**Hand-over after the visit to a diffusion furnace maker**

Each heater zone of their furnace is switched by two SCRs wired back to back. They need a firing card between the zone's temperature controller and that pair. Volume is 1,000 a year, with spares. They want to pay no more than $40 for a tested card.

**Line side**
- 208 or 240 V AC, 50 or 60 Hz, up to 10% high. Heater current stays off the card.
- Each gate needs 50 mA at up to 1.5 V before 35 V stands across the pair. Radio noise must stay low.
- Pumps put surges on the line. A failed part or loose gate wire must not start a fire.
- Stored charge must stay under 60 µC, so that a pulled plug is safe to touch.

**Command side**
- 12 to 24 V DC, on or off, sagging to 10.5 V. The controller gives 30 mA at most.
- Crossed wires must do no harm. A lost command must mean no heat.
- A technician at the command end must see which zones call for heat.
- 5.5 mm from command to line conductors, and a 3 kV test.

**Fit**
- Four earthed spacers, 10 mm high, on 142.24 x 45.72 mm, for 6-32 pan-head screws.
- Cards sit side by side every 62 mm. The cover is 40 mm from the panel.
- Gate plug: five-way, 6.35 mm pin-and-socket, wired gate 1, cathode 1, spare, gate 2, cathode 2. Its side latches are up to 5 mm wide. It pushes on with 40 N, and thumb and finger grip it top and bottom over a 20 mm width.
- With its wire bend, that plug stands 30 mm out of its header. A cable duct stands 30 mm beyond the nearer spacer centres.
- Command plug: two-way, 5.08 mm pluggable terminal, 16 N, at the other end.
- Cabinet air, 0 to 55 °C, no fan.

They may later want an analogue input, and would like the same bare board to serve both.

---

**What the brief comes down to**

The worst line is 240 V plus 10%: 264 V, with a crest of 264 × 1.414 = 373 V. The weakest command is 10.5 V, and the hottest input case is 24 V. The largest mechanical load is the 40 N push of the gate plug.

**1. Fire the gates from the line itself**

Pulse transformers would isolate well, but they need an oscillator, a driver, two wound parts and separate zero-crossing detection. At a $40 price I prefer one optocoupler with a zero-cross triac output. It borrows gate current from the voltage across the SCR pair, so the card needs no supply. It turns on only below about 20 V, which keeps radio noise low. Without a command it stays off.

Two diodes steer the current into the right gate. One 360 ohm resistor limits it:
- At 35 V, allowing 1.5 V for the gate, 0.7 V for a diode and 3 V for the triac, 29.8 / 360 = 83 mA flows. The 100 ohm gate-to-cathode resistor takes 1.5 / 100 = 15 mA, so 68 mA reaches the gate.
- At the normal 340 V crest, 340 / 360 = 0.94 A, under the triac's 1 A surge rating. At high line it is over, so this resistor must still change (see the trade-offs).

**2. Spend the 30 mA command budget**

A series diode blocks crossed wires. A 1.2 kilohm resistor then feeds the optocoupler, and a 3.3 kilohm resistor feeds the lamp.
- At 10.5 V: (10.5 − 0.7 − 1.3) / 1,200 = 7.1 mA. The optocoupler needs 5 mA.
- At 24 V: 22 / 1,200 = 18.3 mA, plus 21.4 / 3,300 = 6.5 mA for the lamp, 24.8 mA in all.

The input resistor then takes 0.0183² × 1,200 = 0.40 W, so I choose a 1 W part. The card loses less than 0.8 W in all and needs no heat sink.

The lamp is a 5 mm LED laid over so that it points at the command end. The command header is offset to one side of that line of sight.

**3. Let the stored charge choose the snubber**

A resistor and capacitor in series across the pair slow the voltage rise after turn-off. At the 373 V crest, 150 nF at 5% tolerance holds at most 0.1575 × 373 = 58.8 µC. The same value at 10% would hold 61.5 µC and miss the limit, and so would 220 nF. I therefore buy the 5% grade, in polypropylene, rated 1,000 V. The 47 ohm resistor limits its discharge into the SCRs.

A 275 V AC varistor, above the 264 V worst line, clips surges to protect the optocoupler, which blocks 800 V.

**4. Give each path across the line its own fuse**

The snubber resistor and the 360 ohm resistor are fusible, and the varistor contains a thermal fuse. If a gate wire comes loose, 240 / (360 + 100) = 0.52 A flows every second half cycle. The 360 ohm resistor, a 0.5 W part, then takes 0.52² × 360 / 2 = 49 W and should open first.

**5. Pull the gate header in from the duct**

With its mouth flush with the board end, the plug would reach 5.08 + 30 = 35.1 mm beyond the spacer centres, through the duct's face at 30 mm. The header's ears would also overlap the corner screw heads by about 0.4 mm. I set the mouth 10.2 mm inside the board end, so the plug reaches only 24.9 mm.

A solid board would then lie under the plug and keep the thumb out. A notch 26.6 mm wide and 12.7 mm deep opens that space. It leaves 7.7 mm of board between its side and each corner hole.

The header's latch catches are centred 5.2 mm above the board, so a 5 mm latch arm reaches down to 2.7 mm. The corner screw heads are 2.5 mm high and pass beneath with 0.2 mm to spare.

**6. Keep plugging force out of the gate joints**

Two 6-32 screws, 40 mm apart, hold the gate header's ears. At 0.2 N m each clamps with about 0.2 / (0.2 × 0.0035) = 286 N. With a friction coefficient of 0.15, the pair holds 2 × 286 × 0.15 = 86 N against 40 N. Pressure under each head is 286 / 22.9 = 12.5 MPa, which is why the torque on nylon stays low.

The command header sees only 16 N, so solder alone holds it. The push acts 3.8 mm above the board and tips the header about its back edge, 2 mm behind the pins: 16 × 3.8 / 2 = 30 N, or 15 N a pin. Over a joint of π × 1.1 × 1.6 = 5.5 mm² that is 2.7 MPa, against roughly 25 MPa that solder bears in brief shear.

**7. Separate the two circuits by distance**

Line parts gather at the gate end and command parts beyond the optocoupler. Its two rows are 7.62 mm apart with 1.6 mm lands, so 6.02 mm remains between them. This is the narrowest gap between line and command lands.

**8. Use the area that the spacers impose**

The spacer pattern sets a board of 152.4 x 55.88 mm, and the fitted parts fill less than half of it. I drill the rest for the analogue version's parts: 156 of the 200 small holes wait for them. A shorter board would not reach the spacers. The optocoupler, diodes, link, ceramic capacitors and four small resistors have only their holes in the model so far.

The varistor and box capacitor stand upright. The varistor is the taller, at 23.25 mm above the board.

**Making, at 1,000 a year**

- Board: 1.6 mm FR4 with two copper layers, drilled, plated, etched, masked and routed from a panel. This needs no hard tooling. The notch's inside corners are R1.6 for the router.
- Headers, resistors, capacitors, varistor, lamp, semiconductors, screws and nuts: all bought from stock, because $40 leaves no room for special mouldings or wound parts.
- Joints: leaded parts sit on one side so that one solder wave makes nearly all of them. Leads stand 1.2 mm beyond the solder side.

**Order of assembly**

1. Insert the link, resistors, diodes, optocoupler and small ceramic capacitors.
2. Add the lamp and command header, then the box capacitor and varistor.
3. Put peelable mask over the gate header's holes, the corner holes and the empty holes that must stay open. Wave solder, then pull the mask off.
4. Screw the gate header down, then solder its five pins by hand, so that tightening doesn't load the joints.
5. Wash, then lock the nuts with wicking fluid.
6. Test the insulation, then fire an SCR pair into a lamp load.

**Check against the brief**

| Target | Verdict |
|---|---|
| 50 mA gate current by 35 V | Met by calculation: 68 mA |
| Low radio noise | To be tested |
| Surges; no fire after a fault | To be tested |
| Charge under 60 µC | Met: 58.8 µC at high line and top tolerance |
| Works from 10.5 to 24 V, at most 30 mA | Met: 7.1 mA to the optocoupler at 10.5 V; 24.8 mA in all at 24 V |
| Crossed wires harmless; no command, no heat | Met by the series diode and the optocoupler |
| Lamp seen from the command end | Line of sight met; brightness to be tested at 10.5 V, where the lamp gets 2.4 mA |
| 5.5 mm, command to line | Met at the lands: 6.02 mm; tracks to be checked on the artwork |
| 3 kV test | To be tested on every card; the optocoupler is rated 5 kV |
| Heater current off the card | Met: it runs through the SCR pair |
| Spacer pattern | Met: 3.8 mm holes on 142.24 x 45.72 mm |
| Both plugs | Met: five pins at 6.35 mm, two at 5.08 mm, latch arms 0.2 mm above the screw heads on nominal sizes, to be tried with the bought header and plug; wiring order to be checked on the artwork |
| 62 mm spacing | Met: 55.88 mm wide |
| 40 mm to the cover | Met: 10 + 1.6 + 23.25 = 34.85 mm |
| Duct | Met: 5.1 mm clear |
| Finger room | Width met: notch 26.6 mm wide; grip to be tested, as only 10 + 1.6 = 11.6 mm lies between header and panel. If that is too tight, the maker must be asked for taller spacers; the cover leaves 5.15 mm for them |
| Plug forces of 40 N and 16 N | Met by calculation; loss of clamp in the nylon to be tested |
| 0 to 55 °C without a fan | To be tested |
| $40 | Not costed: parts, board, hand work and testing must be priced before release |
| Same bare board for analogue input | Missed: the holes are there, but some signal tracks are not, so that version needs new artwork. The missing tracks must be drawn in before the first boards are ordered; that costs layout time, and they too must keep 5.5 mm from the line side |

**Trade-offs I accept**

- The snubber passes 240 × 2π × 60 × 0.15 µF = 13.6 mA through the heater when off. The card is no isolator. That current can give a shock, so before the card's release the cabinet must have a lockable switch that breaks every line wire to the heaters, opened before anyone touches a heater or its wiring; if there is none yet, it takes room and money there. The model still lacks both this switch and the remaining signal tracks for the analogue version.
- At the 373 V crest the triac would see about 1.04 A, slightly over its rating, if it ever fired there. Its zero-cross circuit is meant to prevent that, but the point stays open: before release the 360 ohm resistor must become 390 ohm. Then 373 / 390 = 0.96 A, and at 35 V the gate still gets 76 − 15 = 61 mA.
- The two corner screws beside the gate header can't have washers, because the latch arms pass only 0.2 mm above the heads.
- The gate header's screws reach 5.1 mm below the board, which leaves 4.9 mm to the panel.

design.py (build123d, millimetres) builds the pieces and their assembly, and ends with product, the parts list, where each made piece names the folder of its shop programs. Its other words: bodies: what moves as one, the first standing still; joins: how the copies of a body hold; order: each copy with the way it comes from, and how far; show: about six seconds of the product at work; stands: false if it is held, hung or bolted down; mounted: what a wall, door or bench holds; part_of: the larger machine; yearly: how many are made in a year; spec: the ratings, loads, sizes and flows of such a product.

FILE: design.py
"""Zero-cross firing card for one pair of back-to-back SCRs in a diffusion furnace."""
from collections import namedtuple

from build123d import *


# Board. Places are as seen from the component side, about the board's middle.
GRID = 2.54
LENGTH, WIDTH, THICK = 60 * GRID, 22 * GRID, 1.6
NOTCH_DEPTH, NOTCH_WIDTH, NOTCH_R = 12.7, 26.6, 1.6  # room for the gate plug
MOUNT_X, MOUNT_Y, MOUNT_RING = LENGTH - 4 * GRID, WIDTH - 4 * GRID, 4.7
SCREW_HOLE = 3.8  # clears 6-32 UNC, at the corners and at the gate header
LEAD, LEAD_OUT, LEAD_BEND = 0.8, 1.2, 1  # wire, its length beyond the solder side, bend radius
LEAD_IN = 1.5  # of a lead inside its body
TIP = -THICK - LEAD_OUT

# Gate header: 6.35 mm (0.250 in) pin-and-socket series, five ways, right-angle. x counts from its row of holes.
GATE_X, GATE_PITCH, GATE_WAYS = -50.8, 6.35, 5
GATE_MOUTH, GATE_BACK, GATE_WIDTH, GATE_HEIGHT, GATE_R = -15.2, -3.4, 33, 7.6, 0.5
GATE_BORE, GATE_FLOOR, GATE_KEY = 5.6, 2, 0.6  # cavities, with a polarising flat in the first
GATE_CONTACT, GATE_CONTACT_LENGTH, GATE_TAIL, GATE_POINT = 2.1, 8, 1.5, 0.7
EAR_X, EAR_SPAN, EAR_OUT = -2.6, 40, 25.4
EAR_LENGTH, EAR_WIDTH, EAR_THICK, EAR_R = 10.2, 9.4, 2.8, 3.5
CATCH_OUT, CATCH_RAMP, CATCH_LENGTH, CATCH_HEIGHT = 2.4, 5, 6.5, 2.6
CATCH_Z = 5.2  # the plug's latches pass over the heads of the corner screws

# Screws and nuts: 6-32 UNC, ASME B18.6.3, free-running.
THREAD, THREAD_PITCH, SCREW_LENGTH, SCREW_POINT = 3.5, 25.4 / 32, 9.5, 0.9
HEAD, HEAD_HEIGHT, HEAD_R = 6.6, 2.5, 1.6
RECESS, RECESS_WIDTH, RECESS_DEPTH = 3.8, 0.8, 1.6
NUT_FLATS, NUT_HEIGHT, NUT_CHAMFER = 7.9, 2.8, 0.4

# Command header: 5.08 mm pluggable terminal series (MSTB 2,5 type), open at both ends, two ways on a six-way site.
# x counts from its row of holes.
COMMAND_X, COMMAND_PITCH, COMMAND_WAYS = 66, 2 * GRID, 2
COMMAND_BACK, COMMAND_MOUTH, COMMAND_HEIGHT = -2, 10, 8.5
COMMAND_DEPTH, COMMAND_WEB = 8.4, 1  # takes the plug's nose of 8.2
COMMAND_ROOF, COMMAND_CUSP, COMMAND_TROUGH_R = 0.7, 1.8, 3.1
COMMAND_PIN, COMMAND_PIN_Z, COMMAND_PIN_END, COMMAND_POINT = 1.1, 3.8, 8, 0.4
LEDGE_LENGTH, LEDGE_HEIGHT, LEDGE_RAMP = 1.5, 0.4, 0.6  # under the roof's lip, for the plug's latch
CODING_WIDTH, CODING_DEPTH = 1.3, 1.8

# Snubber capacitor: boxed film, 27.5 mm lead pitch
BOX_X, BOX_Y, BOX_PITCH = -38.2, 11, 27.5
BOX_THICK, BOX_LENGTH, BOX_HEIGHT, BOX_R = 11, 31.5, 20, 0.8

# Varistor: 20 mm disc, upright over its holes. Its leads come crimped in to a pitch of 0.3 in, and it stands on the crimps.
DISC_X, DISC_Y, DISC_Z = -25.4, 4.4, 12.5
DISC, DISC_THICK, DISC_R, DISC_PITCH = 21.5, 6.1, 2.7, 3 * GRID
LEG_X, LEG_Y, LEG_Z, CRIMP_FOOT, CRIMP_TOP = 1.3, 5.4, 3, 0.3, 1.9
RIDGE, RIDGE_KNEE, RIDGE_RUN = 2.6, 4.8, [(2.3, 3.8, 7.2), (2.3, -3.5, 14.5)]  # the coat over a lead

# Power resistors: body diameter, body length, height of the axis, grid steps between the holes
Resistor = namedtuple("Resistor", "d length height steps")
SNUBBER_RESISTOR, INPUT_RESISTOR = Resistor(3.9, 11.5, 3, 8), Resistor(3.6, 10.5, 2.1, 7)
END_CAP, WAIST, END_CAP_R = 2.6, 0.2, 0.9

# Lamp: 5 mm LED, laid over toward the command header
LAMP, LAMP_LENGTH, LAMP_FLANGE, LAMP_FLANGE_THICK = 5, 8.6, 5.8, 1
LAMP_Z, LAMP_REACH, LAMP_LEAD = 3.1, 5, 0.6

# Lands: drill, pad
FINE, SMALL, LAMP_LAND, MEDIUM = (0.7, 1.4), (0.8, 1.6), (0.95, 1.6), (1.1, 1.8)
POWER, LARGE, HEAVY = (1.1, 2.4), (1.4, 2.4), (1.8, 2.4)


def along(x, y, steps, count=2):
    """Holes in a row along x, so many grid steps apart."""
    return [(x + k * steps * GRID, y) for k in range(count)]


def across(x, y, steps, count=2):
    """Holes in a row along y, so many grid steps apart."""
    return [(x, y + k * steps * GRID) for k in range(count)]


def dip_along(x, y, count):
    """A dual-in-line site with its rows along x, from pin 1."""
    return along(x, y, -1, count) + along(x, y - 3 * GRID, -1, count)[::-1]


def dip_across(x, y, count, way=1):
    """A dual-in-line site with its rows along y, from pin 1."""
    return across(x, y, way, count) + across(x - way * 3 * GRID, y, way, count)[::-1]


def trimmer(x, y):
    """A small round trimmer's site, about its wiper."""
    return [(x - GRID / 2, y + GRID / 2), (x, y), (x + GRID / 2, y + GRID / 2)]


SCREWS = [(GATE_X + EAR_X, side * EAR_SPAN / 2) for side in (-1, 1)]
MOUNTS = [(i * MOUNT_X / 2, j * MOUNT_Y / 2) for i in (-1, 1) for j in (-1, 1)]
COMMAND_SITE = [(COMMAND_X, (k - 2.5) * COMMAND_PITCH) for k in range(6)]
OPTO_SITE = dip_across(-11.5, -9.6, 4)
LINK_SITE = along(1.9, -6.3, -1, 3) + along(1.9, -2, -1, 3)
VIA = (59.9, -24.9)

# Each site's land, and its holes from pin 1
FITTED = {
    "J1": (LARGE, COMMAND_SITE[:COMMAND_WAYS]),
    "J2": (HEAVY, [(GATE_X, (k - GATE_WAYS // 2) * GATE_PITCH) for k in range(GATE_WAYS)]),
    "U1": (SMALL, OPTO_SITE[1:-1]),
    "JP1": (MEDIUM, LINK_SITE[:2]),
    "RV1": (POWER, [(DISC_X + side * LEG_X, DISC_Y + side * DISC_PITCH / 2) for side in (-1, 1)]),
    "C1": (POWER, [(BOX_X, BOX_Y + side * BOX_PITCH / 2) for side in (-1, 1)]),
    "C2": (SMALL, along(-27.4, -15.9, 1)),
    "C3": (SMALL, along(-22.9, 17.1, 1)),
    "R1": (POWER, along(-44.5, -10.2, SNUBBER_RESISTOR.steps)),
    "R2": (SMALL, along(-31.1, -25.4, 4)),
    "R3": (SMALL, along(-35, -22.3, 4)),
    "R4": (SMALL, along(-30.5, 24.2, 4)),
    "R5": (MEDIUM, along(-14.6, -15.9, INPUT_RESISTOR.steps)),
    "R6": (SMALL, along(-7, -20.9, 4)),
    "D1": (MEDIUM, along(-24.8, -19.1, -4)),
    "D2": (MEDIUM, along(-20.4, 20.3, -4)),
    "D3": (LAMP_LAND, across(-4.4, -23.6, -1)),
    "D4": (MEDIUM, across(58.6, -6.4, -4)),  # blocks a reversed command; it lies behind the command header
}
# The sites of the analogue-input version, which stay empty on this card
EMPTY = {
    # the rest of the command, optocoupler and link sites; the return link
    "E1": (LARGE, COMMAND_SITE[COMMAND_WAYS:]), "E2": (SMALL, [OPTO_SITE[0], OPTO_SITE[-1]]),
    "E3": (MEDIUM, LINK_SITE[2:]), "E4": (MEDIUM, across(-8.2, -4.5, 1)),
    # the pulse-width controller, the quad amplifier, two percent-power switches with their ladders, the bridge
    "E5": (SMALL, dip_along(17.2, 15.2, 7)), "E6": (SMALL, dip_along(47.8, 0.5, 7)),
    "E7": (SMALL, dip_across(15.9, -23, 3)), "E8": (SMALL, dip_across(26.1, -23, 3)),
    "E9": (SMALL, along(8.3, -10.9, 1, 4) + along(8.3, -0.7, 1, 4)),
    "E10": (SMALL, along(19.2, -10.9, 1, 4) + along(19.2, -0.7, 1, 4)),
    "E11": (SMALL, dip_across(57.9, 24.7, 3, -1)),
    # links for supply, input and range
    "E12": (MEDIUM, across(61.1, 12.7, -1, 3)), "E13": (MEDIUM, across(59.1, -3.2, 1, 3)),
    "E14": (MEDIUM, along(42.7, -22.3, 1)), "E15": (MEDIUM, along(42.7, -19.2, 1)),
    "E16": (MEDIUM, along(42.7, -16, 1)), "E17": (MEDIUM, along(25.4, 5.7, 1)),
    # trimmers
    "E18": (POWER, [(38.2, 19.7), (35.6, 22.2), (38.2, 24.7)]), "E19": (FINE, trimmer(28.7, 19)),
    "E20": (FINE, trimmer(31.9, -12.2)), "E21": (FINE, trimmer(36.9, -14.1)),
    # resistors and capacitors
    "E22": (SMALL, along(9.6, 3.1, 5)), "E23": (SMALL, across(22.3, 5.6, 5)), "E24": (SMALL, across(29.3, -7.1, 4)),
    "E25": (SMALL, along(24.9, 8.2, 4)), "E26": (SMALL, along(24.9, 13.8, 4)), "E27": (SMALL, along(9.6, 20.8, 4)),
    "E28": (SMALL, along(9.6, 24.7, 4)), "E29": (SMALL, along(22.3, 24.7, 4)), "E30": (SMALL, across(31.9, -25.5, 4)),
    "E31": (SMALL, along(36.3, -25.5, 4)), "E32": (SMALL, across(49.7, -25.5, 5)), "E33": (SMALL, across(52.3, -22.9, 4)),
    "E34": (SMALL, across(54.8, -22.9, 4)), "E35": (SMALL, along(45.2, -9, 4)), "E36": (SMALL, across(51, -5.8, 4)),
    "E37": (SMALL, across(53.5, -5.8, 4)), "E38": (SMALL, across(56, -6.4, 4)),
    "E40": (SMALL, across(61.1, -13.5, 2)), "E41": (SMALL, along(37.6, 4.4, 4)), "E42": (SMALL, along(42, 7.5, 4)),
    "E43": (SMALL, along(35.7, 10.7, 4)), "E44": (SMALL, along(50.9, 10.1, 2)), "E45": (SMALL, along(47.1, 14, 4)),
    "E46": (SMALL, along(47.1, 21.5, 2)), "E47": (SMALL, across(-3.2, 7.5, 2)), "E48": (SMALL, along(-5.7, 17.7, 2)),
    "E49": (SMALL, along(-7.6, 21.4, 4)), "E50": (SMALL, across(5.8, 18.3, 2)),
}
SITES = FITTED | EMPTY
ON_BASE, STANDING = (Align.CENTER, Align.CENTER, Align.MIN), (Align.CENTER, Align.MIN)


def make_board():
    with BuildPart() as board:
        with BuildSketch():
            Rectangle(LENGTH, WIDTH)
            with Locations((-LENGTH / 2, 0)):
                RectangleRounded(2 * NOTCH_DEPTH, NOTCH_WIDTH, NOTCH_R, mode=Mode.SUBTRACT)
        extrude(amount=THICK)
        with Locations(*MOUNTS, *SCREWS):
            Hole(SCREW_HOLE / 2)
        for land in (FINE, SMALL, LAMP_LAND, MEDIUM, POWER, LARGE, HEAVY):
            with Locations(*[hole for kind, holes in SITES.values() if kind == land for hole in holes]):
                Hole(land[0] / 2)
        with Locations(VIA):
            Hole(FINE[0] / 2)
    return board.part


# The bought parts. Each but the screw and the nut has its origin on the component side of the board, and all have z pointing away from it.
def bent_wire(d, *points):
    """Round wire, bent at the points between its ends."""
    with BuildPart() as lead:
        with BuildLine() as path:
            if len(points) == 2:
                Line(*points)
            else:
                FilletPolyline(*points, radius=max(LEAD_BEND, 0.7 * d))
        with BuildSketch(Plane(points[0], z_dir=Vector(points[1]) - Vector(points[0]))):
            Circle(d / 2)
        sweep(path=path.wire())
    return lead.part


def make_gate_header():
    axis = GATE_HEIGHT / 2
    with BuildPart() as header:
        with BuildSketch(Plane.YZ.offset(GATE_MOUTH)):
            with Locations((0, axis)):
                RectangleRounded(GATE_WIDTH, GATE_HEIGHT, GATE_R)
        extrude(amount=GATE_BACK - GATE_MOUTH)
        with BuildSketch() as ears:
            with Locations((EAR_X, EAR_OUT - EAR_LENGTH / 2)):
                Rectangle(EAR_WIDTH, EAR_LENGTH)
            fillet(ears.vertices().group_by(Axis.Y)[-1], EAR_R)
            with Locations((EAR_X, EAR_SPAN / 2)):
                Circle(SCREW_HOLE / 2, mode=Mode.SUBTRACT)
            mirror(about=Plane.XZ)
        extrude(amount=EAR_THICK)
        with BuildSketch(Plane.XY.offset(CATCH_Z)):  # ramped catches for the plug's latches
            with Locations((GATE_MOUTH, GATE_WIDTH / 2)):
                Polygon((0, 0), (CATCH_LENGTH, 0), (CATCH_LENGTH, CATCH_OUT), (CATCH_RAMP, CATCH_OUT), align=None)
            mirror(about=Plane.XZ)
        extrude(amount=CATCH_HEIGHT / 2, both=True)
        with BuildSketch(Plane.YZ.offset(GATE_MOUTH)):
            with Locations((0, axis)), GridLocations(GATE_PITCH, 0, GATE_WAYS, 1):
                Circle(GATE_BORE / 2)
            with Locations((-(GATE_WAYS // 2) * GATE_PITCH - GATE_BORE / 2, axis)):
                Rectangle(2 * GATE_KEY, GATE_BORE, mode=Mode.SUBTRACT)
        extrude(amount=GATE_BACK - GATE_FLOOR - GATE_MOUTH, mode=Mode.SUBTRACT)
        with Locations(Plane.YZ), Locations((0, axis)), GridLocations(GATE_PITCH, 0, GATE_WAYS, 1):
            Hole(GATE_TAIL / 2)
    return header.part


def make_gate_pin():
    axis, floor = GATE_HEIGHT / 2, GATE_BACK - GATE_FLOOR
    with BuildPart() as pin:
        add(bent_wire(GATE_TAIL, (0, 0, TIP), (0, 0, axis), (floor, 0, axis)))
        with BuildSketch(Plane.YZ.offset(floor)):
            with Locations((0, axis)):
                Circle(GATE_CONTACT / 2)
        extrude(amount=-GATE_CONTACT_LENGTH)
        fillet(pin.edges().group_by(Axis.X)[0] + pin.edges().group_by(Axis.Z)[0], GATE_POINT)
    return pin.part


def make_screw():
    with BuildPart() as screw:
        Cylinder(HEAD / 2, HEAD_HEIGHT, align=ON_BASE)
        fillet(screw.edges().group_by(Axis.Z)[-1], HEAD_R)
        with BuildSketch():
            Circle(THREAD / 2)
        extrude(amount=-SCREW_LENGTH)
        fillet(screw.edges().group_by(Axis.Z)[0], SCREW_POINT)
        with Locations((0, 0, HEAD_HEIGHT)), PolarLocations(0, 2, angular_range=180):
            Box(RECESS, RECESS_WIDTH, 2 * RECESS_DEPTH, mode=Mode.SUBTRACT)
    return screw.part


def make_nut():
    with BuildPart() as nut:
        with BuildSketch():
            hexagon = RegularPolygon(NUT_FLATS / 2, 6, major_radius=False)
        extrude(amount=NUT_HEIGHT)
        with BuildSketch(Plane.XZ) as section:
            with Locations((THREAD / 2, 0)):
                Rectangle(hexagon.radius - THREAD / 2 + 0.1, NUT_HEIGHT, align=Align.MIN)
            chamfer(section.vertices().group_by(Axis.X)[0], NUT_CHAMFER)
            chamfer(section.vertices().group_by(Axis.X)[-1], 1.5 * NUT_CHAMFER)
        revolve(axis=Axis.Z, mode=Mode.INTERSECT)
    return nut.part


def make_command_header():
    width, under_roof = COMMAND_WAYS * COMMAND_PITCH, COMMAND_HEIGHT - COMMAND_ROOF
    web = COMMAND_MOUTH - COMMAND_DEPTH
    with BuildPart() as header:
        with BuildSketch(Plane.YZ.offset(COMMAND_BACK)):
            Rectangle(width, COMMAND_HEIGHT, align=STANDING)
        extrude(amount=COMMAND_MOUTH - COMMAND_BACK)
        with BuildSketch(Plane.YZ.offset(web)):  # the mouth: a trough under each pin
            with Locations((0, COMMAND_CUSP)):
                Rectangle(width, under_roof - COMMAND_CUSP, align=STANDING)
            with Locations((0, COMMAND_PIN_Z)), GridLocations(COMMAND_PITCH, 0, COMMAND_WAYS, 1):
                Circle(COMMAND_TROUGH_R)
        extrude(amount=COMMAND_DEPTH, mode=Mode.SUBTRACT)
        with BuildSketch(Plane.XZ):  # the latch's ledge, ramped on both sides
            with Locations((COMMAND_MOUTH, under_roof)):
                Polygon((0, 0), (-LEDGE_LENGTH, 0), (LEDGE_HEIGHT - LEDGE_LENGTH, -LEDGE_HEIGHT), (-LEDGE_RAMP, -LEDGE_HEIGHT), align=None)
        extrude(amount=width / 2, both=True)
        with BuildSketch(Plane.YZ.offset(COMMAND_BACK)):  # room for the pins' bends
            with GridLocations(COMMAND_PITCH, 0, COMMAND_WAYS, 1):
                Rectangle(COMMAND_PITCH - 2 * COMMAND_ROOF, under_roof, align=STANDING)
        extrude(amount=web - COMMAND_WEB - COMMAND_BACK, mode=Mode.SUBTRACT)
        with Locations((COMMAND_MOUTH, 0, COMMAND_HEIGHT)), GridLocations(0, COMMAND_PITCH, 1, COMMAND_WAYS):
            Box(2 * CODING_DEPTH, CODING_WIDTH, 2 * (COMMAND_ROOF + LEDGE_HEIGHT), mode=Mode.SUBTRACT)
        with Locations(Plane.YZ), Locations((0, COMMAND_PIN_Z)), GridLocations(COMMAND_PITCH, 0, COMMAND_WAYS, 1):
            Hole(COMMAND_PIN / 2)
    return header.part


def make_command_pin():
    with BuildPart() as pin:
        add(bent_wire(COMMAND_PIN, (0, 0, TIP), (0, 0, COMMAND_PIN_Z), (COMMAND_PIN_END, 0, COMMAND_PIN_Z)))
        fillet(pin.edges().group_by(Axis.X)[-1] + pin.edges().group_by(Axis.Z)[0], COMMAND_POINT)
    return pin.part


def make_snubber_capacitor():
    with BuildPart() as box:
        Box(BOX_THICK, BOX_LENGTH, BOX_HEIGHT, align=ON_BASE)
        fillet(box.edges() - box.edges().group_by(Axis.Z)[0], BOX_R)
        with GridLocations(0, BOX_PITCH, 1, 2):
            Hole(LEAD / 2, LEAD_IN)
    return box.part


def make_capacitor_lead():
    return bent_wire(LEAD, (0, 0, TIP), (0, 0, LEAD_IN))


def make_varistor():
    with BuildPart() as coat:  # over a lead, which runs down the disc's face and leaves at its rim
        add(bent_wire(RIDGE, (LEG_X, LEG_Y, LEG_Z), (LEG_X, LEG_Y, RIDGE_KNEE), *RIDGE_RUN))
        fillet(coat.edges().group_by(Axis.Z)[-1], 0.45 * RIDGE)
    with BuildPart() as varistor:
        with Locations((0, 0, DISC_Z)):
            Cylinder(DISC / 2, DISC_THICK, rotation=(0, 90, 0))
        fillet(varistor.edges().filter_by(GeomType.CIRCLE), DISC_R)
        with PolarLocations(0, 2):
            add(coat.part)
        with Locations((LEG_X, LEG_Y, LEG_Z), (-LEG_X, -LEG_Y, LEG_Z)):
            Hole(LEAD / 2, LEAD_IN)
    return varistor.part


def make_varistor_lead():
    x, y = LEG_X, DISC_PITCH / 2
    return bent_wire(LEAD, (x, y, TIP), (x, y, CRIMP_FOOT), (x, LEG_Y, CRIMP_TOP), (x, LEG_Y, LEG_Z + LEAD_IN))


def make_resistor(size):
    with BuildPart() as body:
        with BuildSketch(Plane.XY.offset(size.height)) as section:
            Rectangle(size.length, size.d / 2, align=STANDING)
            fillet(section.vertices().group_by(Axis.Y)[-1], END_CAP_R)
            with Locations((0, size.d / 2)):
                Ellipse(size.length / 2 - END_CAP, WAIST, mode=Mode.SUBTRACT)
            with GridLocations(size.length, 0, 2, 1):
                Rectangle(2 * LEAD_IN, LEAD, mode=Mode.SUBTRACT)
        revolve(axis=Axis((0, 0, size.height), (1, 0, 0)))
    return body.part


def make_resistor_lead(size):
    x = size.steps * GRID / 2
    return bent_wire(LEAD, (x, 0, TIP), (x, 0, size.height), (size.length / 2 - LEAD_IN, 0, size.height))


def make_lamp():
    base = Plane.YZ.offset(LAMP_REACH).shift_origin((LAMP_REACH, 0, LAMP_Z))
    with BuildPart() as lamp:
        with Locations(base):
            Cylinder(LAMP_FLANGE / 2, LAMP_FLANGE_THICK, align=ON_BASE)
            Cylinder(LAMP / 2, LAMP_LENGTH - LAMP / 2, align=ON_BASE)
            with Locations((0, 0, LAMP_LENGTH - LAMP / 2)):
                Sphere(LAMP / 2, arc_size1=0, align=ON_BASE)
            with GridLocations(GRID, 0, 2, 1):
                Hole(LAMP_LEAD / 2, LEAD_IN)
    return lamp.part


def make_lamp_lead():
    return bent_wire(LAMP_LEAD, (0, 0, TIP), (0, 0, LAMP_Z), (LAMP_REACH + LEAD_IN, 0, LAMP_Z))


HEIGHT = THICK + DISC_Z + DISC / 2
CARD = Location((0, 0, HEIGHT), (180, 0, 0))


def at(*holes):
    """The place on the component side midway between these holes."""
    return CARD * Location(sum((Vector(x, y, THICK) for x, y in holes), Vector()) / len(holes))


if __name__ == "__main__":
    holes = {ref: site[1] for ref, site in FITTED.items()}
    assembly = Compound(children=[
        CARD * make_board(),  # Board-1
        at(*holes["J2"]) * make_gate_header(),  # Gate header-1
        *[at(hole) * make_gate_pin() for hole in holes["J2"]],  # Gate pin
        *[at(hole) * Pos(Z=EAR_THICK) * make_screw() for hole in SCREWS],  # Screw
        *[at(hole) * Pos(Z=-THICK - NUT_HEIGHT) * make_nut() for hole in SCREWS],  # Nut
        at(*holes["J1"]) * make_command_header(),  # Command header-1
        *[at(hole) * make_command_pin() for hole in holes["J1"]],  # Command pin
        at(*holes["C1"]) * make_snubber_capacitor(),  # Snubber capacitor-1
        *[at(hole) * make_capacitor_lead() for hole in holes["C1"]],  # Capacitor lead
        at(*holes["RV1"]) * make_varistor(),  # Varistor-1
        *[at(*holes["RV1"]) * Rot(Z=turn) * make_varistor_lead() for turn in (0, 180)],  # Varistor lead
        at(*holes["R1"]) * make_resistor(SNUBBER_RESISTOR),  # Snubber resistor-1
        *[at(*holes["R1"]) * Rot(Z=turn) * make_resistor_lead(SNUBBER_RESISTOR) for turn in (0, 180)],  # Snubber lead
        at(*holes["R5"]) * make_resistor(INPUT_RESISTOR),  # Input resistor-1
        *[at(*holes["R5"]) * Rot(Z=turn) * make_resistor_lead(INPUT_RESISTOR) for turn in (0, 180)],  # Input lead
        at(*holes["D3"]) * make_lamp(),  # Lamp-1
        *[at(hole) * make_lamp_lead() for hole in holes["D3"]],  # Lamp lead
    ])

# Bought units in their order of fitting: what is ordered, the body's material, finish and grams, its leads and their metal.
# Values and ratings suit a 240 V line and a 12 to 24 V command; the heater's fuse is in the cabinet
Unit = namedtuple("Unit", "bought material finish grams leads metal", defaults=["copper"])
UNITS = {
    "Input resistor": Unit("metal oxide resistor 1k2 1 W", "ceramic steatite", "#6e4a44 paint", 0.4, {"Input lead": 2}),
    "Snubber resistor": Unit("fusible flameproof resistor 47R 2 W", "ceramic steatite", "#5560c8 paint", 0.5, {"Snubber lead": 2}),
    "Lamp": Unit("LED red 5 mm 20 mA", "cast epoxy", "#8a1020 led", 0.2, {"Lamp lead": 2}),
    "Command header": Unit("terminal header 5.08 mm, 2 ways, right-angle, open ends, 250 V 12 A", "PA6 V0", "#78b56c plastic", 0.5,
                           {"Command pin": COMMAND_WAYS}, "brass C260"),
    "Snubber capacitor": Unit("polypropylene pulse capacitor 150 nF 5% 1000 V, 27.5 mm pitch", "PBT-GF30 V0", "#d62f52 plastic", 8,
                              {"Capacitor lead": 2}),
    "Varistor": Unit("disc varistor 20 mm, 275 V AC, with thermal fuse, crimped leads", "ceramic ZnO varistor", "#9c1428 plastic", 6,
                     {"Varistor lead": 2}),
    "Gate header": Unit("pin header 6.35 mm, 5 ways, right-angle with ears, 600 V 12 A", "PA6 V0", "#efeee0 plastic", 2.5,
                        {"Gate pin": GATE_WAYS}, "brass C260"),
}
LEADS = {name: [f"{lead}-{k + 1}" for lead, count in unit.leads.items() for k in range(count)] for name, unit in UNITS.items()}
UNC_6_32 = {"d": THREAD, "pitch": THREAD_PITCH, "from": [0, 0, 0]}

product = {
    "name": "Diffusion furnace firing card",
    "yearly": 1000,
    "part_of": "diffusion furnace",
    "stands": False,
    # The solder side faces the cabinet's panel, on spacers of 9.5 mm or more; the corners take 6-32 pan heads and no washers
    "mounted": ["Board-1"],
    "pieces": {
        "Board": {"folder": "board", "material": "FR4", "finish": "green"},
        "Screw": {"bought": "pan head screw 6-32 x 3/8 in, liquid thread lock", "material": "steel", "finish": "nickel",
                  "threads": [{"male": True, "to": [0, 0, -SCREW_LENGTH], **UNC_6_32}]},
        "Nut": {"bought": "hexagon nut 6-32", "material": "steel", "finish": "nickel",
                "threads": [{"male": False, "to": [0, 0, NUT_HEIGHT], **UNC_6_32}]},
        **{name: {"bought": u.bought, "material": u.material, "finish": u.finish, "grams": u.grams} for name, u in UNITS.items()},
        **{lead: {"bought": u.bought, "material": u.metal, "finish": "tin"} for u in UNITS.values() for lead in u.leads},
    },
    "bodies": {"card": ["Board-1"]},
    "joins": [[lead, "Board-1", "solder"] for leads in LEADS.values() for lead in leads],
    # All parts but the gate header go over the solder wave together, with its holes and the corner holes under peelable mask.
    # The mask is pulled off, and the gate header is screwed down and soldered last by hand.
    "order": [
        {"put": ["Board-1"]},
        *[{"put": [f"{unit}-1", *leads], "from": [0, 0, -1], "travel": 30} for unit, leads in LEADS.items()],
        {"put": ["Screw-1", "Screw-2"], "from": [0, 0, -1], "travel": 30},
        {"put": ["Nut-1", "Nut-2"], "from": [0, 0, 1], "travel": 10},
    ],
    "show": [{"light": on, "seconds": seconds} for on, seconds in [(True, 0.5), (False, 1.5), (True, 1), (False, 1), (True, 1.5), (False, 0.5)]],
    "spec": {
        "size": [LENGTH, WIDTH, HEIGHT + SCREW_LENGTH - EAR_THICK - THICK], "grams": 51,
        "volts": 240, "watts": 0.8,  # the line that it switches, and the card's own loss: the heater's current stays off it
        "ambient": 55, "range_c": [0, 55], "celsius": [0, 55],
        "mates": [["Board-1", f"holes {MOUNT_X:g} x {MOUNT_Y:g}"],
                  ["Gate header-1", "pin-and-socket plug 6.35, 5 ways"],
                  ["Command header-1", "terminal plug 5.08, 2 ways"]],
        "loads": [{"on": "Gate header-1", "newtons": 40, "way": [1, 0, 0]}, {"on": "Command header-1", "newtons": 16, "way": [-1, 0, 0]}],
    },
}
